We are a student team entering a Mars rover contest on a desert site. We need one remote-controlled wheeled rover with a five-axis arm and a gripper, to fetch samples and carry tools.

1. One rover this year.
2. Ready to drive, it weighs no more than 50 kg, the contest's limit.
3. Over its wheels it is at most 1.1 m long and 1.1 m wide, also on rough ground.
4. It drives at about 1 m/s, climbs 15 degrees of loose ground with its load, and turns on the spot.
5. It crosses loose stones 50 mm high with every wheel still gripping.
6. The arm lifts 5 kg at 0.7 m from the axis about which it swings. It picks things off level ground 200 mm ahead of the wheels, and swings at least 130 degrees to either side.
7. The arm keeps its load up when the power goes.
8. The gripper holds objects of 10 to 60 mm, most of them about 50 mm.
9. It runs from a 25.6 V pack, which our charger serves, for an hour of mixed driving. It is charged without being opened.
10. A red stop button on the outside cuts every drive. The rover then stands still, even on 15 degrees, and stays in radio contact.
11. It talks to our base station's 2.4 GHz network.
12. The site is dry, with sand and dust, which must reach neither gearing nor electronics.
13. A wheel can be changed in the field with hand tools.
14. The maker is a small metalworking shop. It can't make moulds or dies for a single machine, and students do the assembly with hand tools.

**Design reasoning**

## What the ground and the load ask

The mass estimate is 40 kg, but adding up the pieces gives nearer 44, so I size for 44 kg: 108 N a wheel. With 5 kg on board it is 120 N. A wheel striking a rock is taken as 1.4 kN, about three times the rover's weight.

- Climbing 15 degrees, with a rolling drag of 0.15: (124 + 70) N x 0.103 m / 4 = 5.0 N m a wheel.
- Turning on the spot, with the full friction of 0.7 acting sideways: (120 x 0.7 x 365/410 + 18 of rolling drag) N x 0.103 m = 9.6 N m a wheel, for a few seconds. This sets the peak torque of the wheel motors.
- The shoulder, with 5 kg 0.80 m away: 39 N m for the load and about 23 for the arm itself.

## Choices that fix the layout

| Choice | Taken | Weighed | Why it loses |
|---|---|---|---|
| Running gear | four sprung wheels | six on rockers | a wheel with its motor weighs about 3.7 kg; two more make 51 kg |
| Steering | skidding | steered wheels | four more drives of some 1.5 kg use up the 6 kg in hand |
| Leg | two links, one above the other | one swing arm | at 47 mm of bump it tilts a 150 mm wide wheel by 7 degrees, the links by 2 |
| Wheel bearings | on a tube round the motor | on the gearhead's shaft | 1.4 kN at the wheel's inner edge, 106 mm from the gearhead, bends its 12 mm shaft to 875 MPa |
| Arm joints, except the roll | worm gears | planetary gears alone | each joint would hang on its brake alone |
| Arm links | a plate on each side | one plate | the hub's dowels would bear 3.5 kN each in a stall, not 1.7 |

Two 30 mm rails, 230 mm apart, run through a 65 mm square beam at each end. The electronics box hangs on them, and the arm stands on a plate at the front. The battery lies at the rear of the box, against the arm's weight.

## Keeping four wheels on the stones

Each leg has a 250 mm upper and a 270 mm lower link. Two struts from the beam's end carry the load. Their springs have 2 mm wire, 7 coils and a mean diameter of 20: 79,000 x 2^4 / (8 x 20^3 x 7) = 2.8 N/mm. The wheel can rise 47 mm and drop 22, at about 2.4 N/mm.

One wheel on a 50 mm stone moves each leg by a quarter of that, 12.5 mm, which shifts 30 N. An evenly loaded rover keeps 78 N on its lightest wheels. With stones under two opposite corners the low wheels reach their stops at 22 mm, and keep 2 x 108 - (108 + 28 x 2.4) = 41 N. The arm and its load, out to one side, take 62 / 0.82 / 2 = 38 N more from each far wheel.

The wheel is a 200 mm plastic drum between two spoked discs, with ribbed rubber round it. Its bearings, 65 and 25 mm in bore, stand on either side of the load, so the gearhead's shaft carries none of the weight. It does keep the wheel from sliding off, through the centre screw: a turn on the spot pulls on it with up to 120 x 0.7 = 84 N, which the gearhead's axial rating must allow.

## Lifting 5 kg, and holding it

| Axis | Needs, N m | Drive gives, N m | Drive |
|---|---|---|---|
| Wheel | 5.0 climbing, 9.6 turning | 8, peak 15 | 120 W planetary |
| Base | 16, on a 15 degree slope | 70 | 90 W and worm |
| Shoulder | 62 | 70 | 90 W and worm |
| Elbow | 40 | 70 | 90 W and worm |
| Wrist | 20 | 26 | 60 W and worm |
| Roll | 2.5, load 50 mm off the axis | 4 | 10 W, direct |

The 90 W gearmotors are held to 7 N m. Through a 30:1 worm in old grease, at 34% efficiency, that gives 7 x 30 x 0.34 = 71 N m. Fresh grease raises the efficiency to 65% and the stall to about 135 N m, and the parts are sized for that. The worm then pushes with 135 / 0.030 = 4.5 kN on needle thrust bearings that bear 39 kN. The wheel's flanks come to an estimated 645 MPa of 660 allowed, which is close: the wheels' maker must confirm it before release, or the wheels must grow.

The lead angle is 5.7 degrees, so the worm holds the load by itself only where the friction exceeds 0.09. In fresh grease, at about 0.05, the load can turn it back, and the shorted gearmotor behind it only slows that.

The links are 8 mm plates, cut to a lattice. A blocked slew bends them sideways to an estimated 320 MPa, still to be tested, in an alloy that yields near 500.

## A hand for 10 to 60 mm

An M8 screw draws a nut towards the palm, and three pairs of links close three fingers. At a pull of 600 N the leverage is poorest when nearly shut: 200 x 22/99 = 44 N at each fingertip. With rubber at a friction of 0.6, three fingers hold 80 N; the load weighs 49. The pads lean inward by 12 degrees, so they stand parallel round a 50 mm object. The screw locks itself.

## Pieces, materials and processes

Nothing here needs a mould or a die.

| Pieces | Material | Process, and what it asks |
|---|---|---|
| Beams, posts, rails | 6061 tube | sawn; beams and posts drilled in line; posts and collars welded on |
| Leg links, uprights | 5052 sheet, 4 mm | laser and fold, inside radius 5; pivots reamed after folding |
| Tub, battery strap | 5052 sheet, 1.5 mm | laser and fold; the tub's corners stay open, for sealant |
| Tray | 5052 sheet, 4 mm | laser, drill, tap |
| Side plates of the arm's links | 7075 | milled; window corners of 2.1 mm radius |
| Gear cases, blocks, palm, fingers | 6061 | milled |
| Wheel discs, motor tubes | 6061 | turned; the spokes milled |
| Hubs, turntable, roll spindle | 7075 | turned; keyways broached or milled |
| Joint shafts; worms | 42CrMo4; C45 | turned; the worms hardened and ground |
| Drums; lid | PVC pipe; ABS sheet | turned; laser |
| Gear covers; panes | PETG; acrylic | printed on their side; laser |

Bought: gearmotors, throated bronze worm wheels, bearings, dampers, encoders, lid seal, battery, contactor, fuses, computer, radio, antenna and stop button.

## Power, stopping and cables

The pack holds 25.6 V x 9.6 Ah = 246 Wh and gives up to 80 A; all drives at their limits take about 55 A. The stop button opens the contactor's coil circuit. Relays then lay the wheel motors across resistors, and a second later short them. Computer and radio have their own feed and stay on.

The wheel leads plug into the box and cross the beams through grommets. The arm's cables rise through a tied rubber bush in the arm plate. Above it they lie in a free loop of about 300 mm, which pays out round the turret either way.

## Building and mending it

Close the tub's corners with sealant, fill the box on the bench and press the rubber seal on its rim, mitred and glued at the corners. Thread the rails through the box and lock its hangers. On the bench, run a bead of sealant round the gear cover of each drive. Mount the base drive, the turret and then the arm, outward link by link. Build each beam with its two legs, slide it onto the rails and clamp its collars. Plug in the cables, slew the base slowly to both ends while watching the loop, run sealant round the rails and cables where they enter the box, and put on the lid, which magnets hold. A wheel comes off by its centre screw; its motor and cable stay on the leg.

## Check against the brief

- One rover from a small shop: met, with drilling jigs but no moulds or dies.
- Assembly with hand tools: missed in part. The screwed joints need no more, but bearings, bushes and dowels have to be pressed in. The shop must do that, unit by unit, and leave the students the screws. Only the base's lower bearing and the dowels through the arm's plates go in on the rover, with a hammer and a sleeve.
- Mass: met on paper, about 44 kg of 50, without the nine brakes still to come; to be summed with them, and weighed.
- Size: met, 936 mm long and 971 wide, and 1,001 wide with both wheels at full bump, before the wheel brakes widen it.
- Speed: met, 110 rpm x 0.206 m x pi = 1.19 m/s.
- Slope and turning: torque met, but a turn on the spot takes more than the motors' rated 8 N m, so turns must be short, and the motors' maker must say how long they bear 9.6 N m; grip on loose sand to be tested.
- Stones: met on paper with the load even, 41 N on the lightest wheels; to be tested. With the arm out to one side it isn't shown: the wheel loads must be summed, and the springs softened if a wheel lifts.
- Reach with 5 kg: met, 795 mm, since the shoulder leans to 75 degrees. The fingertips touch the ground up to 280 mm ahead of the wheels.
- Swing: met, 150 degrees each way. Only the controller limits it; there is no hard stop. One that bears the 135 N m stall must be added, or a fault can tear the cables.
- Holding without power: **missed** in fresh grease, with a friction of 0.05 where 0.09 is needed, and at the roll, where only the shorted gearmotor holds; to be tested with brakes. A shorted motor slows a sinking load, or an arm that swings downhill, but can't keep it still, so all five axes need motors with spring-applied brakes. The roll's motor has only 6 mm free behind it, so the forearm must grow to take its brake, and the shoulder's load be summed again.
- Gripper: met, about 7 to 70 mm between the pads.
- One hour: to be tested. Level driving takes about 65 N x 1.19 m/s / 0.6 + 16 W for the electronics = 145 W, which leaves about 100 Wh for climbs and the arm.
- Charging and voltage: met, through a socket in the box's wall, up to 10 A; the team must say whether its charger stays within that.
- Stop and radio: the bought radio works at 2.4 GHz, but which standard the base station's network uses is still to be asked; all drives are cut and contact stays. Standing still on 15 degrees is **missed**: with no friction brake, the rover creeps at an estimated 6 cm/s. Chock it. Each wheel motor needs such a brake too, for at least 140 x 0.103 / 4 / 43 = 0.084 N m with 5 kg on a rover of 50, and better twice that, as a wheel may stand without grip. Only 7 mm are free behind the motor, so motor and hub must move outward by the brake's length, for which the width leaves (1,100 - 1,001) / 2 = 49 mm a side. All the brakes need two more cores in their motors' cables and plugs, and draw on the 6 kg and 100 Wh in hand.
- Dust: to be tested in sand. The worm gearing is covered, but its covers have gaps of 0.15 mm. Dust is finer than that, so a bead of sealant closes the gaps from outside. The gripper's screw and nut are bare and need a cover, and the arm's encoders and plugs must be dust-tight types. The lid stands 7 mm above the tub's rim, and a soft rubber bulb seal on the rim closes that gap: it is 9 mm high when free, so the lid squeezes it by 9 - 7 = 2 mm. The six hangers are cut back by 4 mm where they rise beside it. Sealant closes the tub's corners and the holes round rails and cables. Whether the magnets hold the lid down on the seal, and how warm the shut box gets, is to be tested too. If they don't, it needs latches; the box's heat, with up to 400 W in the braking resistor, must first be worked out.
- Wheel change: met, one screw.

Other weak spots:

- The lower links come to an estimated 177 MPa of 193 in a 1.4 kN blow. That is too near for an estimate: work out the stress at their holes before release, and thicken the sheet if it is higher.
- The short springs below the knee change the load on the wheel by only a few newtons.
- With the shoulder drawn back, the controller must stop the elbow short of the lid. If its brake is more than 13 mm long, the elbow's motor would strike the lid too, so the shoulder must then stop sooner. With more than 11 mm it would also strike the wrist's cross block when the upper arm folds back over it, so the elbow must then stop sooner as well.
- A slew that jams 0.3 m from the base axis puts 450 N on the hand and some 4 kN on a roll bearing, above its static rating. Check those bearings after any jam. The base needs only 16 N m, so its motor's limit must be halved to 3.5 N m: that leaves 2 kN on the bearing, and 35 N m to slew.

I haven't yet put the brakes into the model that follows, and it isn't released without them.

design.py (build123d, millimetres) builds the pieces and their assembly, and ends with product, the parts list, where each made piece names the folder of its shop programs. Part 1 of 5:

FILE: design.py
"""Student Mars rover: four sprung, driven wheels and a five-axis arm with a three-finger gripper. The front is -x."""

import functools
import math
from collections import defaultdict, namedtuple
from contextlib import contextmanager

from build123d import *


# ---------------------------------------------------------------- sizes
# Profiles of turned pieces are rows of (diameter, z) or (diameter, z, chamfer).

# Fasteners, by thread; every screw in a tapped hole is set with medium threadlocker
PITCH = {3: 0.5, 4: 0.7, 5: 0.8, 6: 1.0, 8: 1.25}
CLEAR = {3: 3.4, 4: 4.5, 5: 5.5, 6: 6.6, 8: 9}
CAP_HEAD = {3: 5.5, 4: 7, 5: 8.5, 6: 10, 8: 13}  # ISO 4762
BUTTON_HEAD = {3: (5.7, 1.65), 4: (7.6, 2.2), 5: (9.5, 2.75)}  # ISO 7380
SUNK_HEAD = 2.24  # ISO 10642, times the thread
HEX_KEY = {3: 2.5, 4: 3, 5: 4, 6: 5, 8: 6}
LOCKNUT = {5: (8, 4.4, 7.1, 11.8), 6: (10, 5.7, 9.1, 14.2)}  # DIN 6926: across flats, hexagon, height, flange
HEX_HEAD, HEX_NUT = {6: (10, 4)}, {4: (7, 3.2), 6: (10, 5.2)}  # ISO 4017 and 4032: across flats, height
SHOULDER = {6: ((10, 4.5), 5, 9.5), 8: ((13, 5.5), 6, 11)}  # ISO 7379, by shoulder: head, thread, its length
TAPPING, TAPPING_PILOT = (2.9, 19), 2.4
DOWEL = (5, 12)
DOWEL_TIGHT, DOWEL_FREE = DOWEL[0] - 0.02, DOWEL[0] + 0.01
LEAD_IN = 0.4
EDGE_BREAK = 0.3  # on the cut edges of pieces that are too large to tumble
FLOAT = 0.2  # end play of a pivot

# Ball bearings: bore, outside, width
BEARINGS = {"688": (8, 16, 5), "6804": (20, 32, 7), "6805": (25, 37, 7), "6904": (20, 37, 9), "6903": (17, 30, 7), "6907": (35, 55, 10), "6813": (65, 85, 10)}
PRESS = 0.02  # an N7 seat is so much under its ring, an m5 journal half as much over
SLIDE = 0.015  # a g6 journal is so much under its ring, an H7 seat as much over; of each bearing one ring is pressed and the other slides

# Frame
WHEELBASE = 730
BEAM, BEAM_WALL, BEAM_LONG, BEAM_TOP = 65, 3, 350, 430
BEAM_Z = BEAM_TOP - BEAM / 2
RAIL_D, RAIL_WALL, RAIL_Y, RAIL_Z = 30, 2, 115, 405
RAIL_HOLE = 30.2
COLLAR_D, COLLAR_LONG = 44, 26
SLIT, CLAMP_WIDE, CROSS_SLIT_END = 1.5, 12.5, -8
CLAMP_SCREW_X, CLAMP_SEAT = 18.3, 7
RAIL_LONG = WHEELBASE + BEAM + 2 * COLLAR_LONG
COLLAR = [(RAIL_HOLE, 0, 0.5), (COLLAR_D, 0, 1), (COLLAR_D, COLLAR_LONG, 1), (RAIL_HOLE, COLLAR_LONG, 0.5)]
POST_FOOT = 187
POST_LONG = BEAM_TOP - BEAM - POST_FOOT
LEAD_Y, LEAD_Z, LEAD_HOLE = 52, 390, 22  # where a wheel's cable crosses the beam; its plug passes the hole
PLUG_HOLE = 30  # in the rear beam's wall that faces the box: a plug is drawn back through its grommet, 66 into the beam
ARM_X = -241
PLATE_WIDE, PLATE_LONG, PLATE_T = 110, 288, 6
PLATE_Z = RAIL_Z + RAIL_D / 2
PLATE_SLOTS, PLATE_SLOT = (-108, -96), (68, 6)
LOOM_HOLE_AT, LOOM_HOLE = (18, 74), PLUG_HOLE
LOOM_D, LOOM_MIDDLE = 16, (-1.2, 2.2)  # the five cables in the bush: across, and their middle from that of the four that go on up the arm
LOOM_BARB, LOOM_SLEEVE, LOOM_BEAD = (33, 4), (20, 20), (22, 2)  # the bush under the plate: diameter, length
LOOM_TIE_Z, LOOM_TIE_BITE = -15, 0.3  # from the plate's underside; into the rubber
SADDLE_X, SADDLE_PITCH, SADDLE_WIDE, SADDLE_T, SADDLE_LOW = 44, 43, 56, 16, 23
SADDLE_BOLT = (6, 20)

# Electronics box
BOX_X, BOX_Z = 60.5, 268
BOX_LONG, BOX_WIDE, BOX_HIGH, BOX_T, BOX_BEND = 465, 310, 163, 1.5, 1.5
BOX_CORNER_GAP = 0.5
LID_LONG, LID_WIDE, LID_T, LID_Z = 469, 314, 3, 438
HANGER_PITCH, HANGER_T, HANGER_RING = 160, 16, 44
HANGER_SCREWS = (-5, -33)  # from the rail's axis
HANGER_FOOT = -41
MAGNET_D, MAGNET_T, MAGNET_POCKET = 10, 3, (11, 1.5)  # the lid's magnets sit in the pockets
HANGER_TOP = LID_Z - MAGNET_T + MAGNET_POCKET[1] - RAIL_Z
HANGER_OUT = BOX_WIDE / 2 - BOX_T - RAIL_Y
MAGNET_Y = 26
SEAL_WIDE, SEAL_CLIP = 7.5, 6  # the rubber seal on the tub's rim: its width, and how far it grips down the wall
SEAL_FOOT, HANGER_BACK = BOX_Z + BOX_HIGH - SEAL_CLIP - RAIL_Z, 4  # the hangers are cut back beside the seal
GLAND_HOLE, GLAND_BORE = 16.2, 8  # M16 x 1.5
GROMMET_LIP = 2
GROMMETS = {LOOM_HOLE: (24, 35), LEAD_HOLE: (8, 26)}  # by hole: bore, lip
ROUND_PLUG, ROUND_THREAD, ROUND_NUT, ROUND_REAR = (19, 30), (16, 1, 8), (19, 3), 12  # M16 circular connector: plug, the socket's thread, nut and rear
ARM_PORT, STOP_PORT, RADIO_PORT, SWITCH_AT, CHARGE_PORT = (-70, 330), (-15, 385), (255, 368), (170, 368), (125, 368)
TRAY_LONG, TRAY_WIDE, TRAY_T, TRAY_GAP = 450, 290, 4, 8
TRAY_Z = BOX_Z + BOX_T + TRAY_GAP + TRAY_T
TRAY_FEET = [(x, y) for x in (-195, 30, 195) for y in (-137, 137)]
DRIVER_BOARD, SMALL_BOARD, BOARD_T, BOARD_INSET, BOARD_LIFT = (100, 86), (70, 100), 1.6, 4.5, 10  # the small ones are the supply board and the computer
BOARD_COLUMNS, BOARD_ROW = (-170, -66, 24), 95
DRIVERS = [(BOARD_COLUMNS[column], row * BOARD_ROW) for column, row in ((0, 0), (1, 1), (0, -1), (0, 1), (1, -1))]
COMPUTER_AT, SUPPLY_AT = (BOARD_COLUMNS[2], -BOARD_ROW), (BOARD_COLUMNS[2], BOARD_ROW)
COMPUTER = (54, 76, 16)
POWER_PLUG, MOTOR_PLUGS, CAN_PLUGS = (0, 19), [(-23, 19), (23, 19)], [(19, -38), (33, -38)]  # on a driver board
SUPPLY_PLUGS = {"bus": (-14, -42), "converter": (6, -42), "stop": (19, -42), "run": (-27, -28), "switch": (27, -22), "charge": (27, -6), "coil": (27, 10), "feed": (27, 26), "dump": (-17, 42)}
TRAY_WINDOW = (74, 48)
Unit, UNIT_FOOT, UNIT_SCREWS = namedtuple("Unit", "at foot body screws"), 3, [(-32, 0), (32, 0)]  # a bought unit on the tray
UNITS = {"Contactor": Unit((104, 122), (76, 40), (50, 38, 48), UNIT_SCREWS), "Main fuse": Unit((184, 117), (76, 26), (54, 26, 24), UNIT_SCREWS),
         "Converter": Unit((104, -122), (76, 40), (52, 40, 22), UNIT_SCREWS), "Fuse block": Unit((-48, 0), (125, 85), (102, 85, 16), [(x, y) for x in (-57, 57) for y in (-36, 36)])}
FUSE_HOOD, FUSE_HOOD_X, FUSE_STUD, FUSE_STUD_X, FUSE_TERMINAL = (48, 52, 23), 10, (5, 12), 43, (7, 3)  # on the fuse block
FUSE_PLUS, FUSE_MINUS = ([(x, s * y) for s in (-1, 1) for x in columns] for columns, y in (((-6, 10, 26), 35), ((-44, -33, -22), 24)))
DUMP, DUMP_FOOT, DUMP_HOLES, DUMP_STUD, DUMP_AT = (65, 27, 24), (65, 47.5, 3.7), (35, 37), (4, 88), (-20, 345)  # the braking resistor, cooled by the tub's far wall
BATTERY, BATTERY_X = (130, 180, 76), 132
BATTERY_PLUG, BATTERY_PLUG_AT = (11, 22, 20), (-45, 30)  # XT90
BAND_WIDE, BAND_T, BAND_FOOT, BAND_GAP = 30, 1.5, 22, 2
BAND_HALF, BAND_HIGH = BATTERY[0] / 2 + BAND_GAP, BATTERY[2] + BAND_GAP
FOAM = (120, BAND_WIDE, 3)  # squeezed by a third
BATTERY_STOPS = [(BATTERY_X + i * x, j * y) for x, y in ((45, BATTERY[1] / 2 + 3.5), (BATTERY[0] / 2 + 3.5, 60)) for i in (-1, 1) for j in (-1, 1)]
BAND_SCREW = BAND_HALF + 14

# Stop button, radio, antenna
STOP_Y, STOP_BOX, STOP_BASE, STOP_LID, STOP_HEAD = -140, 65, 17, 28, (28, 33)
STOP_SCREWS = [(-20, STOP_Y), (20, STOP_Y)]
RADIO_Y, RADIO, RADIO_SEAM = 116, (65, 82, 38), 29
RADIO_SCREWS = [(0, 88), (0, 141)]
AERIAL_Y, AERIAL_D, AERIAL_LONG, AERIAL_SLEEVE, AERIAL_CAP = 144, 16, 362, (18, 66), (20, 22)
N_THREAD, N_NUT = 15.88, (20, 16)  # N connector, 5/8-24

# Legs: x runs outboard from the rover's middle
LINK_T, LINK_BEND, LINK_TOP, EAR = 4, 5, 21, 12
BUSH_BORE, BUSH_D, BUSH_LONG, BUSH_FLANGE, BUSH_T = 8, 10, 5.5, 15, 1
LINK_HALF = BEAM / 2 + BUSH_T + FLOAT + LINK_T
LINK_WAIST, LINK_NOTCH = 54, (16, 4)  # the notch passes the damper bar: width, floor
PIVOT_X, UPPER_Z, LOWER_Z = 19, 298, 200
UPPER_LONG, UPPER_SLOPE, UPPER_NOSE = 250, 14, 27
LOWER_LONG, LOWER_SLOPE, LOWER_NOSE = 270, 20, 4  # its web lies underneath, and runs on past the ankle to back both ears
WEB_START, EAR_LONG = 26, 38
UPPER_HOLES = [(0, 25), (47, 33), (98, 29), (150, 24), (198, 20)]  # from the knee, diameter
LOWER_HOLES = [(60, 24), (110, 29), (160, 29), (208, 24)]
STRUT_PIN, REBOUND_PIN, BAR_PLACE = UPPER_LONG - 21, LOWER_LONG - 28, UPPER_LONG - 73.5
PIVOT_HOLE, EYE_HOLE = 8.1, 6.1
LINK_PIN, STRUT_PIN_LONG, TOP_PIN = 80, 100, 120  # the ground shoulders of the pivots
PIN_SLEEVES = {"Link sleeve": (8.2, 13, 4), "Damper sleeve": (6.2, 12, 7)}  # make up the shoulders' length
UPRIGHT_X, UPRIGHT_FOOT, UPRIGHT_WINDOW, UPRIGHT_LEAD = 294, -38, (88, 40), 12
UPRIGHT_EAR, UPRIGHT_SHIN = 13, 18  # its sides: round the ankle, and their depth below it, where the lower link's web passes
STRUT_TOP = (155, 419)
EYE_D, EYE_END = 12, 7.5
STRUT_Y = LINK_HALF + FLOAT + EYE_D / 2
TUBE_D, TUBE_LONG, TUBE_TOP, TUBE_BORE = 14, 103, 11, 10
SEAT_D, SEAT_T, SEAT_PILOT, STEM_D, FOOT_LONG = 22, 3, 17.5, 8, 39
ROD_D, ROD_LONG, ROD_HEAD = 5, 80, (9, 4)  # a shoulder screw, whose head passes the tube's thread and runs 0.5 clear of its bore
DROOP_STOP = (ROD_D, 9, 3)  # rubber under the head
DROOP, BUMP = 14, 30
SPRING_WIRE, MAIN_COILS, MAIN_FREE, REBOUND_COILS, REBOUND_FREE = 2, 7, 72, 6, 49  # a wheel bears 107 N as drawn, and 219 N at the bump stop
GUIDE_PIN, GUIDE_SEAT, GUIDE_DEEP = 70, 12, 29
BAR, BAR_BACK, BAR_SCREW = 12, 25, 16
DAMPER_D, DAMPER_BODY, DAMPER_ROD, DAMPER_SEAMS = 10, 95, 4, (62, 71, 80, 89)
DAMPER_PIN, WASHER = 14, (6.4, 12, 1.6)  # ISO 7089
DAMPER_Y = STRUT_Y + EYE_D + 0.8
SPACER_LONG = STRUT_Y - EYE_D / 2 - FLOAT - BEAM / 2


def on_link(pivot_z, slope, along, above=0):
    a = math.radians(slope)
    return (PIVOT_X + along * math.cos(a) + above * math.sin(a), pivot_z - along * math.sin(a) + above * math.cos(a))


KNEE, ANKLE = on_link(UPPER_Z, UPPER_SLOPE, UPPER_LONG), on_link(LOWER_Z, LOWER_SLOPE, LOWER_LONG)
STRUT_END, REBOUND_END = on_link(UPPER_Z, UPPER_SLOPE, STRUT_PIN), on_link(LOWER_Z, LOWER_SLOPE, REBOUND_PIN)
BAR_Z = LINK_TOP - LINK_T - BAR / 2
DAMPER_END = on_link(UPPER_Z, UPPER_SLOPE, BAR_PLACE, BAR_Z)
STRUT_LONG, REBOUND_LONG, DAMPER_LONG = math.dist(STRUT_TOP, STRUT_END), math.dist(KNEE, REBOUND_END), math.dist(STRUT_TOP, DAMPER_END)
MAIN_FITTED, REBOUND_FITTED = STRUT_LONG - TUBE_LONG - FOOT_LONG, REBOUND_LONG - 2 * FOOT_LONG
ROD_STOP = FOOT_LONG + SEAT_T + ROD_LONG - STRUT_LONG - DROOP - DROOP_STOP[2]  # floor of the tube's bore
BUFFER_LONG = MAIN_FITTED - 2 * SEAT_T - BUMP
EYE_THREAD, EYE_TIP, EYE_RELIEF, EYE_COLLAR = {"d": 11, "pitch": 1}, -TUBE_TOP - 12, (9.4, -TUBE_TOP - 2), 2 - TUBE_TOP
STRUT_EYE = [(0, EYE_END), (EYE_D, EYE_END, 1.5), (EYE_D, EYE_COLLAR), (TUBE_D, EYE_COLLAR), (TUBE_D, -TUBE_TOP), (EYE_RELIEF[0], -TUBE_TOP), EYE_RELIEF, (EYE_THREAD["d"], EYE_RELIEF[1]),
             (EYE_THREAD["d"], EYE_TIP, 0.8), (0, EYE_TIP)]
STRUT_TUBE = [(0, -TUBE_TOP), (TUBE_D, -TUBE_TOP, 0.3), (TUBE_D, SEAT_T - TUBE_LONG), (SEAT_D, SEAT_T - TUBE_LONG, 0.5), (SEAT_D, -TUBE_LONG), (SEAT_PILOT, -TUBE_LONG),
              (SEAT_PILOT, -TUBE_LONG - SEAT_T, 0.5), (0, -TUBE_LONG - SEAT_T)]
STRUT_FOOT = [(0, -EYE_END), (EYE_D, -EYE_END, 1.5), (EYE_D, EYE_END + 1), (STEM_D, EYE_END + 1), (STEM_D, FOOT_LONG - SEAT_T), (SEAT_D, FOOT_LONG - SEAT_T), (SEAT_D, FOOT_LONG),
              (SEAT_PILOT, FOOT_LONG), (SEAT_PILOT, FOOT_LONG + SEAT_T, 0.5), (0, FOOT_LONG + SEAT_T)]
BEAM_SPACER = [(6.2, 0), (EYE_D, 0, 0.3), (EYE_D, SPACER_LONG, 0.3), (6.2, SPACER_LONG)]

# Wheels: z runs outboard from the upright's face
WHEEL_D, WHEEL_WIDE, WHEEL_IN = 206, 150, 41
WHEEL_OUT, AXLE_Z = WHEEL_IN + WHEEL_WIDE, WHEEL_D / 2
DRUM_D, DRUM_WALL, RIM_WIDE, RIM_BORE, DISC_T = 200, 5, 9, 178, 20
RIM_D = 201  # the tread stands proud of the rims
DRUM_BORE, DRUM_LONG = DRUM_D - 2 * DRUM_WALL, WHEEL_WIDE - 2 * RIM_WIDE
DRUM_SEAT, DRUM_SEAT_DEEP = 192, 11.5
RIM_SEAT = DRUM_SEAT - 0.2
DRUM = [(DRUM_SEAT, 0, 0.5), (DRUM_D, 0), (DRUM_D, DRUM_LONG), (DRUM_SEAT, DRUM_LONG, 0.5), (DRUM_SEAT, DRUM_LONG - DRUM_SEAT_DEEP), (DRUM_BORE, DRUM_LONG - DRUM_SEAT_DEEP),
        (DRUM_BORE, DRUM_SEAT_DEEP), (DRUM_SEAT, DRUM_SEAT_DEEP)]
RIM_SCREW = (RIM_WIDE + DISC_T) / 2
RIBS, RIB_DEEP = 100, 1.4
SPOKES, SPOKE_WIDE, SPOKE_T, SPOKE_FILLET, SPOKE_HUB, INNER_HUB = 5, 13, 6, 6, 46, 96
MOTOR_TUBE_D, MAIN_JOURNAL, NOSE_JOURNAL = 70, 65 - SLIDE, 25 - SLIDE
WHEEL_MOTOR_D, WHEEL_GEAR, WHEEL_CAN, WHEEL_PILOT, WHEEL_SHAFT, WHEEL_PCD = 52, 55, 85, (32, 3), (12, 41), 40
NOSE_IN, NOSE_OUT, NOSE_BEARING = 147, 155, 161
TUBE_SCREWS = [(x, y) for x in (-26, 26) for y in (-17, 17)]
MAIN_SHOULDER = WHEEL_IN - 1.5  # the large bearing floats clear of it as the drum grows; the nose's bearing alone locates the wheel
MOTOR_TUBE = [(53, 0, 0.5), (MOTOR_TUBE_D, 0, 0.5), (MOTOR_TUBE_D, MAIN_SHOULDER, 0.5), (MAIN_JOURNAL, MAIN_SHOULDER), (MAIN_JOURNAL, WHEEL_IN + 12, 1), (60, WHEEL_IN + 12),
              (60, NOSE_OUT, 1), (28.5, NOSE_OUT), (28.5, NOSE_BEARING), (NOSE_JOURNAL, NOSE_BEARING), (NOSE_JOURNAL, NOSE_BEARING + 7, 0.5), (17, NOSE_BEARING + 7), (17, NOSE_IN + 3.5),
              (32.05, NOSE_IN + 3.5), (32.05, NOSE_IN, 0.3), (53, NOSE_IN)]
HUB_D, HUB_PILOT, HUB_PCD, HUB_FACE = 52, 20, 33, WHEEL_OUT - SPOKE_T
SHAFT_TIP, HUB_WASHER = NOSE_IN + WHEEL_SHAFT[1], (4.3, 15, 1.25)  # the washer is clamped on the shaft, clear of the hub
HUB_SHIM, HUB_PLAY = (12, 18, 0.5), 0.3  # DIN 988, picked to leave the wheel this end play
HUB_END = SHAFT_TIP - HUB_SHIM[2] - HUB_PLAY
WHEEL_HUB = [(37 - PRESS, NOSE_BEARING, 0.5), (HUB_D, NOSE_BEARING, 1), (HUB_D, HUB_FACE, 1), (HUB_PILOT - 0.05, HUB_FACE), (HUB_PILOT - 0.05, HUB_END, 0.4), (12.03, HUB_END, 0.3),
             (12.03, NOSE_BEARING + 8, 0.3), (33, NOSE_BEARING + 8), (33, NOSE_BEARING + 7), (37 - PRESS, NOSE_BEARING + 7)]
RIM = [(RIM_D, 0, 1), (RIM_D, RIM_WIDE), (RIM_SEAT, RIM_WIDE), (RIM_SEAT, DISC_T, 1)]
OUTER_DISC = [(HUB_PILOT, 0, 0.5), *RIM, (HUB_PILOT, DISC_T)]
INNER_DISC = [(85 - PRESS, 0, 0.5), *RIM, (78, DISC_T, 0.5), (78, 10), (85 - PRESS, 10)]
SPOKE_POSE = {"front": 180, "rear": 90}

# Worm drive: y is the joint's axis, the worm lies along x above it, its motor at +x
TEETH, FLANK, BACKLASH = 30, 20, 0.15
CASE_HALF, HEAD_HALF, HEAD_HIGH, WHEEL_HALF = 22, 39, 36, 11
SLOT_HALF = WHEEL_HALF + 0.1
CASE_FILLET, CASE_ROUND, WINDOW_LONG, WINDOW_R = 8.5, 20, 54, 6.5
PANE, PANE_SCREWS = (66, 2 * CASE_HALF, 2), [(x, y) for x in (-20, 20) for y in (-17, 17)]
COVER_GAP, COVER_PLAY = 0.75, 0.15  # round the wheel; in the slot


class Gearing:
    """A single-start worm set with a throated wheel, and the foot and side of its case."""

    def __init__(self, module, centres, face, foot, side):
        self.module, self.centres, self.face, self.foot, self.side = module, centres, face, foot, side
        self.wheel_d, self.lead = module * TEETH, math.pi * module
        self.worm_d, self.rim = 2 * centres - self.wheel_d, self.wheel_d + 3 * module
        self.crest, self.root = self.worm_d + 2 * module, self.worm_d - 2.5 * module
        self.groove = self.lead / 2 - 2.5 * module * math.tan(math.radians(FLANK))  # its width at the root
        self.low, self.top = centres - HEAD_HIGH / 2, centres + HEAD_HIGH / 2


# The drives are sized for a stall in fresh grease: 135 N m, at the wrist 52. Flank pressure to DIN 3996 is then 645 and 620 MPa; aluminium bronze bears 660
ARM_GEAR, WRIST_GEAR = Gearing(2, 40, 18, 37, 36), Gearing(1.5, 31, 14, 29, 28)  # lead angles 5.7 and 5.0 degrees
WRIST_ROOF = WRIST_GEAR.centres - 5  # the wrist's case has no window: its pocket ends in the worm's bore
SEAT_Y, SEAT_BORE = CASE_HALF - BEARINGS["6904"][2], 32
SHAFT_SHIM, SHAFT_PLAY = (26, 37, 0.5), 0.1  # DIN 988, picked to leave the joint's shaft this end play
FAR_SEAT = (BEARINGS["6904"][1] - PRESS, BEARINGS["6904"][2])  # diameter, depth; its ring is pressed in
NEAR_SEAT = (BEARINGS["6904"][1] + SLIDE, BEARINGS["6904"][2] + SHAFT_SHIM[2] + SHAFT_PLAY)  # its ring slides, so the shaft's end screws load no ball
FEET = [(x, y) for x in (-17, 17) for y in (-16.5, 16.5)]
SIDE_SCREWS, SIDE_PIN = [(x, z) for x in (20.5, -20.5) for z in (-8, 8)], 24
END_SCREWS = [(y, z) for y in (-18, 18) for z in (-14, 14)]
FLANGE_T, FLANGE_R, RECESS, ADAPTER_D, ADAPTER_LONG = 8, 3, 3, 35, 26
WORM_BORE_D = BEARINGS["6903"][1] + SLIDE  # the outer rings lie between cap and adapter
NEEDLES, NEEDLE_WASHER = (17.1, 29.7, 2), 2.75  # cage AXK 1730 between washers LS 1730 and GS 81103: 39 kN static, against the worm's 4.5 kN in a stall
NEEDLE_HIGH = NEEDLES[2] + 2 * NEEDLE_WASHER
SHIM = (22, 30, 0.5)  # DIN 988; one leads each thrust washer's load past the balls into the outer ring, and a third, in the cap, is picked to take up the end play
CAP_RECESS = RECESS + SHIM[2]
RELIEF_D, RELIEF_DEEP = 25, 0.8  # clears the inner ring
GEAR_PILOT, GEAR_SHAFT, GEAR_PCD, GEAR_KEY = (19, 2), (10, 27), 27, (3, 18)
BIG_MOTOR, WRIST_MOTOR, ROLL_MOTOR, GRIP_MOTOR = (38, 40, 84), (32, 66, 22), (32, 58, 22), (28, 22, 24)  # diameter, bright length, dark length
GEAR_SEAMS, CAN_SEAMS, SEAM = (8, 26), (15, 55, 62), (0.8, 0.4)  # from the gearhead's face; from the motor's rear; width and depth
SOCKET, INLINE_PLUG = (12, 7, 12), (14, 10, 20)
WORM_HALF, WORM_NECK = 15, 25
WORM_SEAT, WORM_END = HEAD_HALF + RECESS - BEARINGS["6903"][2], HEAD_HALF + ADAPTER_LONG - 5
WORM_SHOULDER = WORM_SEAT - SHIM[2] - NEEDLE_HIGH
JOURNAL, WORM_TAIL = BEARINGS["6903"][0] + PRESS / 2, 16.6  # the journals are ground
SHAFT_D, SHAFT_BORE, KEY, KEY_SEAT, KEY_WAY = 20, 20.02, 6, 3.5, 2.8  # DIN 6885
WHEEL_KEY, HUB_KEY, HUB_KEY_Y, KEY_TURNS = 2 * WHEEL_HALF, 16, 33.5, (0, 180)  # two opposite keys a hub; in a stall 190 MPa in the wheel, which yields at 280, and 115 in the hubs
WHEEL_BOSS = 32
SPACER_D, SPACER_T = 25, SEAT_Y - WHEEL_HALF
SHAFT_SPACER = [(SHAFT_D + 0.1, 0), (SPACER_D, 0), (SPACER_D, SPACER_T), (SHAFT_D + 0.1, SPACER_T)]
TRUSS_IN, TRUSS_T, TRUSS_DEEP, TRUSS_NOSE, CHORD, LACE = 34, 8, 46, 50, 5, 3.5  # the plates are thick enough for a blocked slew
LACE_R, NOSE_FILLET = 2.1, 6  # the cutters leave the inside corners round
TRUSS_OUT = TRUSS_IN + TRUSS_T
LINK_HUB_D, LINK_HUB_T, LINK_HUB_PILOT, LINK_HUB_PCD, LINK_HUB_SCREWS = 48, 6, 30, 39, 6
LINK_HUB = [(SHAFT_BORE, CASE_HALF + SPACER_T, 0.4), (LINK_HUB_PILOT, CASE_HALF + SPACER_T, 0.5), (LINK_HUB_PILOT, TRUSS_IN - LINK_HUB_T), (LINK_HUB_D, TRUSS_IN - LINK_HUB_T, 0.5),
            (LINK_HUB_D, TRUSS_IN), (LINK_HUB_PILOT - 0.2, TRUSS_IN), (LINK_HUB_PILOT - 0.2, TRUSS_OUT, 0.3), (SHAFT_BORE, TRUSS_OUT, 0.4)]
SHAFT_HALF = TRUSS_OUT - 0.3
JOINT_SHAFT = [(0, -SHAFT_HALF), (SHAFT_D, -SHAFT_HALF, 0.5), (SHAFT_D, SHAFT_HALF, 0.5), (0, SHAFT_HALF)]
END_CAP_D, END_CAP_T, HUB_CAP_RIM = 28, 4.5, 3.8
END_CAP = [(0, 0), (END_CAP_D, 0), (END_CAP_D, END_CAP_T, 1), (0, END_CAP_T)]
HUB_CAP = [(0, 0), (TRUSS_NOSE, 0), (TRUSS_NOSE, HUB_CAP_RIM, 0.5), (END_CAP_D, HUB_CAP_RIM), (END_CAP_D, END_CAP_T, 0.3), (0, END_CAP_T)]
BLOCK_T, TONGUE, BLOCK_SCREW, STRAP_T = 12, 1.5, 18.5, 3
BLOCK_PIN, BLOCK_DOWEL = 11.5, (DOWEL[0], 16)  # two dowels a side carry the joint's moment, 2900 N each in a stall
CHEEK_D, CHEEK_T, CHEEK_RECESS, CHEEK_EYE = 58, 8, 5, 12
RING_D, READER = 32, (10, 25, 3)
TIE, TIE_HEAD, TIE_LOOM = (3.6, 1.2), (5, 4), 13  # a cable tie's band and head, and the loom that it holds to a chord
TIE_AT = (TRUSS_DEEP / 2 + TIE_LOOM / 2 * math.cos(math.pi / 4), TRUSS_OUT + TIE_LOOM / 2 * math.sin(math.pi / 4))

# Arm
LOWER_ARM, UPPER_ARM, FOREARM = 200, 250, 195
LOWER_CELLS, UPPER_CELLS, FOREARM_CELLS, LACE_START, LACE_END, FOREARM_SOLID = 6, 9, 3, 26, 17, 62
LOWER_TRUSS, UPPER_TRUSS = LOWER_ARM - ARM_GEAR.foot, UPPER_ARM - WRIST_GEAR.foot
BASE_POSE, SHOULDER_POSE, ELBOW_POSE, WRIST_POSE, ROLL_POSE = 8, 45, -70, -46, 10
SHOULDER_Z, BASE_DRIVE_Z = 480, 352
TABLE_D, TABLE_T, TABLE_SHANK = 68, 10, 26
TABLE_Z = SHOULDER_Z - ARM_GEAR.foot  # the turntable's face
HOUSING_D, HOUSING_FLANGE, HOUSING_PCD, HOUSING_FLOOR = 66, (94, 9), 81, 10
HOUSING_FOOT, HOUSING_BORE, HOUSING_EYE = 62, 52, 29
PIN_SLOT, PIN_SLOT_DEEP = (6.5, DOWEL[0] + 0.05), DOWEL[1] / 2 + 0.5  # the pilot centres the gear case; its dowels stand in radial slots and take only the torque
HOUSING_TOP, HOUSING_LOW = TABLE_Z - TABLE_T - 1 - PLATE_Z, BASE_DRIVE_Z + CASE_HALF - PLATE_Z
HOUSING_PILOT, HOUSING_SEAT = BEARINGS["6904"][1] - SLIDE, BEARINGS["6907"][1] + SLIDE
BASE_HOUSING = [(HOUSING_EYE, HOUSING_LOW - 3), (HOUSING_PILOT, HOUSING_LOW - 3, 0.5), (HOUSING_PILOT, HOUSING_LOW), (HOUSING_FOOT, HOUSING_LOW, 0.5), (HOUSING_FOOT, -HOUSING_FLANGE[1]),
                (HOUSING_FLANGE[0], -HOUSING_FLANGE[1], 0.5), (HOUSING_FLANGE[0], 0, 0.5), (HOUSING_D, 0), (HOUSING_D, HOUSING_TOP, 0.5), (HOUSING_SEAT, HOUSING_TOP, 1),
                (HOUSING_SEAT, HOUSING_TOP - 10), (HOUSING_BORE, HOUSING_TOP - 10), (HOUSING_BORE, HOUSING_LOW + HOUSING_FLOOR), (HOUSING_EYE, HOUSING_LOW + HOUSING_FLOOR)]
TABLE_SHOULDER = BASE_DRIVE_Z + WHEEL_HALF - TABLE_Z
TABLE_END = BASE_DRIVE_Z - CASE_HALF - SPACER_T + 0.3 - TABLE_Z
TURNTABLE = [(0, TABLE_END), (SHAFT_D, TABLE_END, 1), (SHAFT_D, TABLE_SHOULDER), (TABLE_SHANK, TABLE_SHOULDER, 0.5), (TABLE_SHANK, -TABLE_T - 12), (35 + PRESS / 2, -TABLE_T - 12, 0.5),
             (35 + PRESS / 2, -TABLE_T - 1), (39, -TABLE_T - 1), (39, -TABLE_T), (TABLE_D, -TABLE_T, 0.5), (TABLE_D, TONGUE), (0, TONGUE)]

# Roll: z runs along the forearm from the block's rear face
ROLL_LONG, ROLL_REAR, ROLL_BORE, ROLL_SCREWS, ROLL_PLATE_T, ROLL_PLATE_SCREW = 35, 8, 27, (9, 27), 4, 24
ROLL_SCREW_X, ROLL_GAP = 15, 6  # the roll's encoder lies in the gap
HAND_D, HAND_T, PILLAR_D, PILLAR_LONG, PILLAR_R = 66, 5, 7, 52, 27
CLIP = (19, 1.2)  # DIN 471 for 20: groove, thickness
CLIP_LUG, CLIP_BACK, CLIP_HOLE, CLIP_GAP = 4, 2.6, 2, 3.6
SPINDLE_FACE = ROLL_LONG + ROLL_GAP + HAND_T
SPINDLE_D, RING_BOSS = 20 - SLIDE, 23.5
ROLL_SPINDLE = [(0, 1), (SPINDLE_D, 1, 0.5), (SPINDLE_D, ROLL_REAR - 1.3), (CLIP[0], ROLL_REAR - 1.3), (CLIP[0], ROLL_REAR), (SPINDLE_D, ROLL_REAR), (SPINDLE_D, ROLL_LONG + SPACER_T),
                (RING_BOSS, ROLL_LONG + SPACER_T), (RING_BOSS, ROLL_LONG + ROLL_GAP), (HAND_D, ROLL_LONG + ROLL_GAP, 0.5), (HAND_D, SPINDLE_FACE, 0.5), (0, SPINDLE_FACE)]
PILLAR = [(0, 0), (PILLAR_D, 0, 0.3), (PILLAR_D, PILLAR_LONG, 0.3), (0, PILLAR_LONG)]

# Gripper: z runs from the palm's rear face, x points to the first finger
FINGERS, FINGER_T, FINGER_PIVOT, PIN_D = 3, 8, (27, 11), 3
PALM_BOSS, PALM_HIGH, FORK_HIGH, FORK_WALL, FORK_IN = 29, 21.5, 16, 4, 21.5
THRUST, THRUST_Z = (8, 16, 5), 10  # F8-16M, 5 kN static, takes the pull of closing
E_CLIP = (7, 14, 0.9, 5.84)  # DIN 6799: groove, outside, thickness, mouth
FORK_GAP = FINGER_T + 2 * FLOAT
GRIP_PILOT, GRIP_SHAFT, GRIP_PCD = (16, 2), (4, 11), 22
SCREW_END, SCREW_COLLAR, SCREW_SET, SCREW_COLLAR_D, SCREW_RELIEF = 53.5, 3, 7, 14, (24, 26)
ACCESS_TURN = 30  # where a hole in the palm, between a fork and a pillar, leads to the set screw
STOP_WASHER = (4.3, 12, 1)  # ISO 7093; the nut opens against it
GRIP_SCREW = [(0, SCREW_COLLAR), (SCREW_COLLAR_D, SCREW_COLLAR, 0.3), (SCREW_COLLAR_D, THRUST_Z), (8, THRUST_Z), (8, PALM_HIGH), (E_CLIP[0], PALM_HIGH), (E_CLIP[0], PALM_HIGH + 1),
              (8, PALM_HIGH + 1), (8, SCREW_RELIEF[0]), (6.2, SCREW_RELIEF[0]), (6.2, SCREW_RELIEF[1]), (8, SCREW_RELIEF[1]), (8, SCREW_END, 0.8), (0, SCREW_END)]
NUT_LONG, NUT_PIN, NUT_LUG, NUT_FILLET = 12, 10.5, 14.5, 3.2
LINK_LONG, LINK_WIDE, LINK_PLATE = 30, 7, 2
FINGER_PIN, FINGER_POSE = (-9, 50.5), 17  # drawn closed, from its pivot
PAD_TIP, PAD_LONG, PAD_T, PAD_TILT = (-21.5, 99), 32, 2, 12  # the pads lean inward, and stand parallel round 50 mm
PAD_WAY = Vector(math.sin(math.radians(PAD_TILT)), -math.cos(math.radians(PAD_TILT)))
PAD_MIDDLE, PAD_HEEL = (Vector(PAD_TIP) + PAD_WAY * along for along in (PAD_LONG / 2, PAD_LONG + 2))
FINGER = [(-4, -6, 4.5), (6, -3.5, 4.5), (16.5, 53, 5), (-16.5, PAD_TIP[1], 1.5), (*PAD_TIP, 0), (PAD_HEEL.X, PAD_HEEL.Y, 10), (-13.5, 52, 4)]
FINGER_WINDOWS = [[(-0.5, 10), (10.5, 50), (-6, 45)], [(9, 56), (-14.5, 87.5), (-8, 57.5)]]
FINGER_WINDOW_R = 2.1


def finger_pin(angle):
    """Radius and height of the link's pin in a finger that is opened by angle."""
    a, (u, v) = math.radians(angle), FINGER_PIN
    return (FINGER_PIVOT[0] + u * math.cos(a) + v * math.sin(a), FINGER_PIVOT[1] - u * math.sin(a) + v * math.cos(a))


def nut_height(angle):
    r, z = finger_pin(angle)
    return z - math.sqrt(LINK_LONG**2 - (r - NUT_PIN) ** 2)


GRIP_RANGE = [round(z - nut_height(FINGER_POSE), 2) for z in (nut_height(0), SCREW_END - NUT_LONG / 2)]


# ---------------------------------------------------------------- features that pieces share
LOW = (Align.CENTER, Align.CENTER, Align.MIN)
HIGH = (Align.CENTER, Align.CENTER, Align.MAX)
X, Y, Z = Vector(1, 0, 0), Vector(0, 1, 0), Vector(0, 0, 1)

# A hole: its mouth, the way it is drilled, size, depth, and "plain", "flat" (bottomed), "reamed" or "tapped"; head: (diameter, depth) of a counterbore, depth 0 for a countersink
Drilling = namedtuple("Drilling", "at way d depth kind through head pitch")


def holes(mouths, way, d, depth, kind="plain", through=True, head=None, pitch=None):
    return [Drilling(Vector(at), Vector(way), d, depth, kind, through, head, pitch or (PITCH[d] if kind == "tapped" else 0)) for at in mouths]


def sunk(thread):
    return (round(SUNK_HEAD * thread + 0.04, 2), 0)


def circle_of(count, diameter, z=0, start=0):
    angles = [math.radians(start + 360 * k / count) for k in range(count)]
    return [(diameter / 2 * math.cos(a), diameter / 2 * math.sin(a), z) for a in angles]


def pilot_drill(hole):
    """Diameter and full depth of the drill that opens a hole."""
    if hole.kind == "tapped":
        return round(hole.d - hole.pitch + 0.01, 1), hole.depth + 2 * hole.pitch
    if hole.kind == "reamed":
        return round(hole.d - 0.2, 1), hole.depth + 1
    return hole.d, hole.depth


def corners(profile):
    """A profile as (radius, z) points, with its chamfers cut."""
    points = [Vector(row[0] / 2, row[1]) for row in profile]
    out = []
    for k, row in enumerate(profile):
        beside = (points[k - 1], points[(k + 1) % len(points)])
        out += [points[k] + (p - points[k]).normalized() * row[2] for p in beside] if len(row) > 2 else [points[k]]
    return [(p.X, p.Y) for p in out]


def anticlockwise(points):
    turning = sum(a[0] * b[1] - b[0] * a[1] for a, b in zip(points, [*points[1:], points[0]]))
    return list(points) if turning > 0 else list(points)[::-1]


def half_section(profile):
    with BuildSketch(Plane.XZ) as section:
        Polygon(*anticlockwise(corners(profile)), align=None)
    return section.sketch


def rounded_outline(points):
    """A polygon of (x, y, corner radius)."""
    with BuildSketch() as outline:
        Polygon(*anticlockwise([p[:2] for p in points]), align=None)
        for x, y, radius in points:
            if radius:
                fillet(outline.vertices().sort_by_distance((x, y, 0))[0], radius)
    return outline.sketch


def drill(some):
    """Cuts holes in the piece that is being built."""
    for hole in some:
        core, deep = pilot_drill(hole)
        rows = [(0, 0), (hole.d, 0)]
        if hole.head:
            wide, low = hole.head
            rows = [(0, 0), (wide, 0), (wide, low), (hole.d, low)] if low else [(0, 0), (wide, 0), (hole.d, (wide - hole.d) / 2)]
        rows.append((hole.d, hole.depth))
        if hole.through or hole.kind == "flat":
            rows.append((0, hole.depth))
        else:
            rows += [(core, hole.depth), (core, deep)] * (deep > hole.depth) + [(0, deep + 0.3 * core)]
        revolve(Plane(hole.at, z_dir=hole.way).location * half_section(rows), Axis(hole.at, hole.way), mode=Mode.SUBTRACT)


def turned(profile, some=()):
    with BuildPart() as part:
        revolve(half_section(profile), Axis.Z)
        drill(some)
    return part.part


def bore(at, way, d, depth):
    """Cuts a flat-bottomed seat with a lead-in."""
    rows = [(0, 0), (d + 2 * LEAD_IN, 0), (d, LEAD_IN), (d, depth), (0, depth)]
    revolve(Plane(at, z_dir=way).location * half_section(rows), Axis(at, way), mode=Mode.SUBTRACT)


def keyway(width, reach, start, end, turns=(0,)):
    """Cuts broached keyways in a bore along z, turned from its +x side."""
    with Locations(*[Pos(0, 0, start) * Rot(0, 0, turn) for turn in turns]):
        Box(reach, width, end - start, align=(Align.MIN, Align.CENTER, Align.MIN), mode=Mode.SUBTRACT)


def key_outline(width, length, floor, z):
    """A round-ended key along z, standing on x = floor."""
    with BuildSketch(Plane((floor, 0, z), x_dir=Z, z_dir=X)) as outline:
        SlotOverall(length, width)
    return outline.sketch


def keyseats(start, end):
    """Cuts the two round-ended keyseats of a hub in a joint's shaft."""
    for turn in KEY_TURNS:
        extrude(Rot(0, 0, turn) * key_outline(KEY, end - start, SHAFT_D / 2 - KEY_SEAT, (start + end) / 2), SHAFT_D / 2, dir=X.rotate(Axis.Z, turn), mode=Mode.SUBTRACT)


def bend_section(at, along, out, up, radius, thickness):
    """The section of a square bend about the line through at: the quarter between the ways out and up."""
    with BuildSketch(Plane(at, x_dir=out, z_dir=along)) as section:
        Circle(radius + thickness)
        Circle(radius, mode=Mode.SUBTRACT)
        side = Align.MIN if Vector(along).cross(Vector(out)).dot(Vector(up)) > 0 else Align.MAX
        Rectangle(2 * (radius + thickness), 2 * (radius + thickness), align=(Align.MIN, side), mode=Mode.INTERSECT)
    return section.sketch


def folded_channel(web, ears, bends, half, top, some):
    """A plate whose upper face lies at top, with ears folded down on both sides over the spans in bends."""
    reach = LINK_BEND + LINK_T
    with BuildPart() as channel:
        extrude(Pos(0, 0, top) * web, LINK_T, dir=-Z)
        for side in (-1, 1):
            for start, end in bends:
                extrude(bend_section((start, side * (half - reach), top - reach), X, Y * side, Z, LINK_BEND, LINK_T), end - start, dir=X)
            extrude(Pos(0, side * half, 0) * Plane.XZ.location * ears, LINK_T, dir=Y * -side)
        drill(some)
    return channel.part


# ---------------------------------------------------------------- frame
BEAM_LEADS = holes([(BEAM / 2, s * LEAD_Y, LEAD_Z - BEAM_Z) for s in (-1, 1)], -X, LEAD_HOLE, BEAM)
BEAM_PLUGS = holes([(-BEAM / 2, h.at.Y, h.at.Z) for h in BEAM_LEADS], X, PLUG_HOLE, BEAM_WALL)
BEAM_HOLES = holes([(BEAM / 2, s * STRUT_TOP[0], STRUT_TOP[1] - BEAM_Z) for s in (-1, 1)], -X, 6.2, BEAM) + BEAM_LEADS
BEAM_RAILS = holes([(BEAM / 2, s * RAIL_Y, RAIL_Z - BEAM_Z) for s in (-1, 1)], -X, RAIL_HOLE, BEAM)
BEAM_MOUNTS = holes([(x, y, BEAM / 2) for x, y in STOP_SCREWS + RADIO_SCREWS], -Z, CLEAR[4], BEAM_WALL)
BEAM_ACCESS = holes([(x, y, -BEAM / 2) for x, y in STOP_SCREWS + RADIO_SCREWS], Z, 10, BEAM_WALL)
POST_HOLES = holes([(s * PIVOT_X, BEAM / 2, z - POST_FOOT) for s in (-1, 1) for z in (UPPER_Z, LOWER_Z)], -Y, BUSH_D, BEAM, "reamed")
CLAMP_Z, CLAMP_REACH = COLLAR_LONG - CLAMP_WIDE / 2, 17
COLLAR_SEAT = holes([(CLAMP_SCREW_X, CLAMP_REACH, CLAMP_Z)], -Y, CLEAR[4], CLAMP_REACH, head=(7.5, CLAMP_REACH - CLAMP_SEAT))
COLLAR_THREAD = holes([(CLAMP_SCREW_X, 0, CLAMP_Z)], -Y, 4, CLAMP_REACH, "tapped")
PLATE_HOLES = [*holes(circle_of(6, HOUSING_PCD, PLATE_T), -Z, CLEAR[5], PLATE_T, head=sunk(5)),
               *holes([(x, s * RAIL_Y + k * SADDLE_PITCH / 2, PLATE_T) for x in (-SADDLE_X, SADDLE_X) for s in (-1, 1) for k in (-1, 1)], -Z, CLEAR[5], PLATE_T, head=sunk(5))]
SADDLE_SLANT = Vector(1, -1).normalized()
SADDLE_HOLES = [*holes([(k * SADDLE_PITCH / 2, RAIL_D / 2, SADDLE_T / 2) for k in (-1, 1)], -Y, 5, 11.5, "tapped", False),
                *holes([SADDLE_SLANT * SADDLE_LOW + Z * SADDLE_T / 2], -SADDLE_SLANT, 6, 9, "tapped")]


def beam(some):
    with BuildPart() as tube:
        with BuildSketch(Plane.XZ):
            Rectangle(BEAM, BEAM)
            Rectangle(BEAM - 2 * BEAM_WALL, BEAM - 2 * BEAM_WALL, mode=Mode.SUBTRACT)
        extrude(amount=BEAM_LONG / 2, both=True)
        chamfer(tube.faces().filter_by(Axis.Y).edges(), EDGE_BREAK)
        drill(BEAM_HOLES + BEAM_RAILS + some)
    return tube.part


def make_front_beam():
    return beam([])


def make_rear_beam():
    return beam(BEAM_MOUNTS + BEAM_ACCESS + BEAM_PLUGS)


def make_post():
    with BuildPart() as post:
        with BuildSketch():
            Rectangle(BEAM, BEAM)
            Rectangle(BEAM - 2 * BEAM_WALL, BEAM - 2 * BEAM_WALL, mode=Mode.SUBTRACT)
        extrude(amount=POST_LONG)
        drill(POST_HOLES)
    return post.part


def make_rail():
    with BuildPart() as rail:
        with BuildSketch(Plane.YZ):
            Circle(RAIL_D / 2)
            Circle(RAIL_D / 2 - RAIL_WALL, mode=Mode.SUBTRACT)
        extrude(amount=RAIL_LONG / 2, both=True)
    return rail.part


def make_collar():
    """Welded to a beam at z = 0; a cross slit frees the jaws at its other end, which a screw draws round the rail."""
    with BuildPart() as collar:
        revolve(half_section(COLLAR), Axis.Z)
        with Locations((CROSS_SLIT_END, 0, COLLAR_LONG - CLAMP_WIDE)):
            Box(COLLAR_D, COLLAR_D + 2, SLIT, align=(Align.MIN, Align.CENTER, Align.MAX), mode=Mode.SUBTRACT)
        with Locations((0, 0, COLLAR_LONG - CLAMP_WIDE)):
            Box(COLLAR_D, SLIT, CLAMP_WIDE, align=(Align.MIN, Align.CENTER, Align.MIN), mode=Mode.SUBTRACT)
        drill(COLLAR_SEAT + COLLAR_THREAD)
    return collar.part


def arm_plate_outline():
    with BuildSketch() as outline:
        RectangleRounded(PLATE_WIDE, PLATE_LONG, 3)
        Circle(HOUSING_D / 2 + 0.15, mode=Mode.SUBTRACT)
        with Locations(*[(0, y) for y in PLATE_SLOTS]):
            SlotOverall(*PLATE_SLOT, mode=Mode.SUBTRACT)
        with Locations(LOOM_HOLE_AT):
            Circle(LOOM_HOLE / 2, mode=Mode.SUBTRACT)
    return outline.sketch


def make_arm_plate():
    with BuildPart() as plate:
        extrude(arm_plate_outline(), PLATE_T)
        drill(PLATE_HOLES)
    return plate.part

def make_rail_saddle():
    """Cradles a rail and seats on the arm plate; its bolt presses the rail into the corner between them."""
    half, slant = SADDLE_WIDE / 2, SADDLE_LOW * math.sqrt(2)
    side = [(half, RAIL_D / 2, 0), (half, half - slant, 2), (slant - SADDLE_LOW, -SADDLE_LOW, 2)]
    with BuildPart() as saddle:
        with BuildSketch():
            add(rounded_outline(side + [(-x, y, r) for x, y, r in side[::-1]]))
            Circle(RAIL_HOLE / 2, mode=Mode.SUBTRACT)
            Rectangle(RAIL_HOLE, RAIL_D, align=(Align.CENTER, Align.MIN), mode=Mode.SUBTRACT)
        extrude(amount=SADDLE_T)
        drill(SADDLE_HOLES)
    return saddle.part


# ---------------------------------------------------------------- electronics box
TUB_FLAT = (BOX_LONG / 2 - BOX_T - BOX_BEND, BOX_WIDE / 2 - BOX_T - BOX_BEND)
TUB_END_HALF = BOX_WIDE / 2 - BOX_T - BOX_CORNER_GAP
TUB_SOCKETS = [h for s in (-1, 1) for h in holes([(s * BOX_LONG / 2, y, LEAD_Z - BOX_Z) for y in (-LEAD_Y, LEAD_Y)], X * -s, GLAND_HOLE, BOX_T)]
TUB_CHARGE = holes([(CHARGE_PORT[0] - BOX_X, BOX_WIDE / 2, CHARGE_PORT[1] - BOX_Z)], -Y, GLAND_HOLE, BOX_T)
TUB_GLANDS = [*holes([(BOX_LONG / 2, STOP_PORT[0], STOP_PORT[1] - BOX_Z)], -X, GLAND_HOLE, BOX_T),
              *holes([(RADIO_PORT[0] - BOX_X, BOX_WIDE / 2, RADIO_PORT[1] - BOX_Z)], -Y, GLAND_HOLE, BOX_T)]
TUB_GROMMET = holes([(-BOX_LONG / 2, ARM_PORT[0], ARM_PORT[1] - BOX_Z)], X, LOOM_HOLE, BOX_T)
TUB_SWITCH = holes([(SWITCH_AT[0] - BOX_X, BOX_WIDE / 2, SWITCH_AT[1] - BOX_Z)], -Y, 6.2, BOX_T)
TUB_SCREWS = [h for s in (-1, 1) for h in holes([(k * HANGER_PITCH, s * BOX_WIDE / 2, RAIL_Z - BOX_Z + z) for k in (-1, 0, 1) for z in HANGER_SCREWS], Y * -s, CLEAR[4], BOX_T)]
TUB_FEET = holes([(x, y, 0) for x, y in TRAY_FEET], Z, CLEAR[4], BOX_T)
TUB_RAILS = [h for s in (-1, 1) for h in holes([(s * BOX_LONG / 2, y, RAIL_Z - BOX_Z) for y in (-RAIL_Y, RAIL_Y)], X * -s, RAIL_D + 1, BOX_T)]
DUMP_CORNERS = [(i * DUMP_HOLES[0] / 2, j * DUMP_HOLES[1] / 2) for i in (-1, 1) for j in (-1, 1)]
TUB_DUMP = holes([(DUMP_AT[0] - BOX_X + x, BOX_WIDE / 2, DUMP_AT[1] - BOX_Z + z) for x, z in DUMP_CORNERS], -Y, CLEAR[4], BOX_T)
TUB_HOLES = TUB_SOCKETS + TUB_CHARGE + TUB_GLANDS + TUB_GROMMET + TUB_SWITCH + TUB_SCREWS + TUB_FEET + TUB_RAILS + TUB_DUMP
HANGER_HOLES = [*holes([(HANGER_OUT, z, HANGER_T / 2) for z in HANGER_SCREWS], -X, 4, 12, "tapped", False),
                *holes([(-HANGER_RING / 2, 0, HANGER_T / 2)], X, 6, 8, "tapped")]
HANGER_MAGNET = holes([(MAGNET_Y, HANGER_TOP, HANGER_T / 2)], -Y, MAGNET_D + 0.1, MAGNET_POCKET[1] + MAGNET_T, "flat", False, MAGNET_POCKET)
BOARD_CORNERS = {size: [(i * (size[0] / 2 - BOARD_INSET), j * (size[1] / 2 - BOARD_INSET)) for i in (-1, 1) for j in (-1, 1)] for size in (DRIVER_BOARD, SMALL_BOARD)}
TRAY_BOARDS = {DRIVER_BOARD: DRIVERS, SMALL_BOARD: [COMPUTER_AT, SUPPLY_AT]}
TRAY_BOARD_HOLES = holes([(x + u, y + v, 0) for size, spots in TRAY_BOARDS.items() for x, y in spots for u, v in BOARD_CORNERS[size]], -Z, 3, TRAY_T, "tapped")
TRAY_UNIT_HOLES = holes([(unit.at[0] + x, unit.at[1] + y, 0) for unit in UNITS.values() for x, y in unit.screws], -Z, 4, TRAY_T, "tapped")
TRAY_BAND_HOLES = holes([(BATTERY_X + s * BAND_SCREW, 0, 0) for s in (-1, 1)], -Z, 4, TRAY_T, "tapped")
TRAY_STOP_HOLES = holes([(x, y, 0) for x, y in BATTERY_STOPS], -Z, 3, TRAY_T, "tapped")
TRAY_HOLES = TRAY_BOARD_HOLES + TRAY_UNIT_HOLES + TRAY_BAND_HOLES + TRAY_STOP_HOLES + holes([(x, y, 0) for x, y in TRAY_FEET], -Z, 4, TRAY_T, "tapped")


def make_tub():
    (fx, fy), rise = TUB_FLAT, BOX_T + BOX_BEND
    with BuildPart() as tub:
        Box(2 * fx, 2 * fy, BOX_T, align=LOW)
        for s in (-1, 1):
            extrude(bend_section((-fx, s * fy, rise), X, Y * s, -Z, BOX_BEND, BOX_T), 2 * fx, dir=X)
            extrude(bend_section((s * fx, -fy, rise), Y, X * s, -Z, BOX_BEND, BOX_T), 2 * fy, dir=Y)
            with Locations((0, s * (BOX_WIDE - BOX_T) / 2, rise)):
                Box(BOX_LONG, BOX_T, BOX_HIGH - rise, align=LOW)
            with Locations((s * (BOX_LONG - BOX_T) / 2, 0, rise)):
                Box(BOX_T, 2 * TUB_END_HALF, BOX_HIGH - rise, align=LOW)
        chamfer([edge for edge in tub.edges() if edge.center().Z > rise + BOX_T and edge.length > 2 * BOX_T], EDGE_BREAK)  # the rim and the open corners
        drill(TUB_HOLES)
    return tub.part


def make_lid():
    with BuildPart() as lid:
        with BuildSketch():
            RectangleRounded(LID_LONG, LID_WIDE, 2)
        extrude(amount=LID_T)
    return lid.part


def make_hanger():
    """Rings the rail, carries the tub's side, and rises past its edge to bear the lid."""
    ring = HANGER_RING / 2
    with BuildPart() as hanger:
        extrude(rounded_outline([(-ring, -ring, 18), (HANGER_OUT - 26, -ring, 8), (HANGER_OUT - 18, HANGER_FOOT, 3), (HANGER_OUT, HANGER_FOOT, 1),
                                 (HANGER_OUT, SEAL_FOOT - 2 - HANGER_BACK, 1), (HANGER_OUT - HANGER_BACK, SEAL_FOOT - 2, 3), (HANGER_OUT - HANGER_BACK, HANGER_TOP, 1),
                                 (MAGNET_Y - 10, HANGER_TOP, 8), (-ring, ring - 2, 16)]), HANGER_T)
        drill(holes([(0, 0, HANGER_T)], -Z, RAIL_HOLE, HANGER_T) + HANGER_HOLES + HANGER_MAGNET)
    return hanger.part


def tray_outline():
    with BuildSketch() as outline:
        RectangleRounded(TRAY_LONG, TRAY_WIDE, 6)
        with Locations(*DRIVERS, UNITS["Fuse block"].at, (BATTERY_X, -45), (BATTERY_X, 45)):
            RectangleRounded(*TRAY_WINDOW, 8, mode=Mode.SUBTRACT)
        with Locations(COMPUTER_AT, SUPPLY_AT):
            RectangleRounded(TRAY_WINDOW[1], TRAY_WINDOW[1], 8, mode=Mode.SUBTRACT)
    return outline.sketch


def make_tray():
    with BuildPart() as tray:
        extrude(tray_outline(), TRAY_T, dir=-Z)
        drill(TRAY_HOLES)
    return tray.part


def make_battery_strap():
    """A hat of sheet; its feet stand on z = 0."""
    t, high = BAND_T, BAND_HIGH
    with BuildPart() as strap:
        with Locations((0, 0, high)):
            Box(2 * (BAND_HALF - t), BAND_WIDE, t, align=LOW)
        for s in (-1, 1):
            extrude(bend_section((s * (BAND_HALF - t), -BAND_WIDE / 2, high - t), Y, X * s, Z, t, t), BAND_WIDE, dir=Y)
            with Locations((s * (BAND_HALF + t / 2), 0, 2 * t)):
                Box(t, BAND_WIDE, high - 3 * t, align=LOW)
            extrude(bend_section((s * (BAND_HALF + 2 * t), -BAND_WIDE / 2, 2 * t), Y, X * -s, -Z, t, t), BAND_WIDE, dir=Y)
            with Locations((s * (BAND_HALF + t + BAND_FOOT / 2), 0, 0)):
                Box(BAND_FOOT - 2 * t, BAND_WIDE, t, align=LOW)
        drill(holes([(s * BAND_SCREW, 0, t) for s in (-1, 1)], -Z, CLEAR[4], t))
    return strap.part


def bare_board(size):
    with BuildPart() as board:
        Box(*size, BOARD_T, align=LOW)
        drill(holes([(x, y, BOARD_T) for x, y in BOARD_CORNERS[size]], -Z, 3.2, BOARD_T))
    return board.part


def make_driver_board():
    return bare_board(DRIVER_BOARD)


def make_supply_board():
    return bare_board(SMALL_BOARD)


# ---------------------------------------------------------------- legs
UPPER_BENDS = [(WEB_START, WEB_START + EAR_LONG), (UPPER_LONG - EAR_LONG, UPPER_LONG + UPPER_NOSE)]
LOWER_BENDS = [(0, LOWER_LONG + LOWER_NOSE)]
UPPER_LINK_HOLES = [*holes([(x, LINK_HALF, 0) for x in (0, UPPER_LONG)], -Y, PIVOT_HOLE, 2 * LINK_HALF, "reamed"), *holes([(STRUT_PIN, LINK_HALF, 0)], -Y, EYE_HOLE, 2 * LINK_HALF),
                    *holes([(BAR_PLACE, s * BAR_SCREW, LINK_TOP) for s in (-1, 1)], -Z, CLEAR[4], LINK_T, head=sunk(4))]
LOWER_LINK_HOLES = [*holes([(x, LINK_HALF, 0) for x in (0, LOWER_LONG)], -Y, PIVOT_HOLE, 2 * LINK_HALF, "reamed"), *holes([(REBOUND_PIN, LINK_HALF, 0)], -Y, EYE_HOLE, 2 * LINK_HALF)]
UPRIGHT_PIVOTS = [(z - AXLE_Z, x - UPRIGHT_X) for x, z in (KNEE, ANKLE)]
UPRIGHT_BENDS = [(UPRIGHT_FOOT, round(UPRIGHT_PIVOTS[0][0]))]
UPRIGHT_BUSH_HOLES = holes([(x, BEAM / 2, z) for x, z in UPRIGHT_PIVOTS], -Y, BUSH_D, BEAM, "reamed")
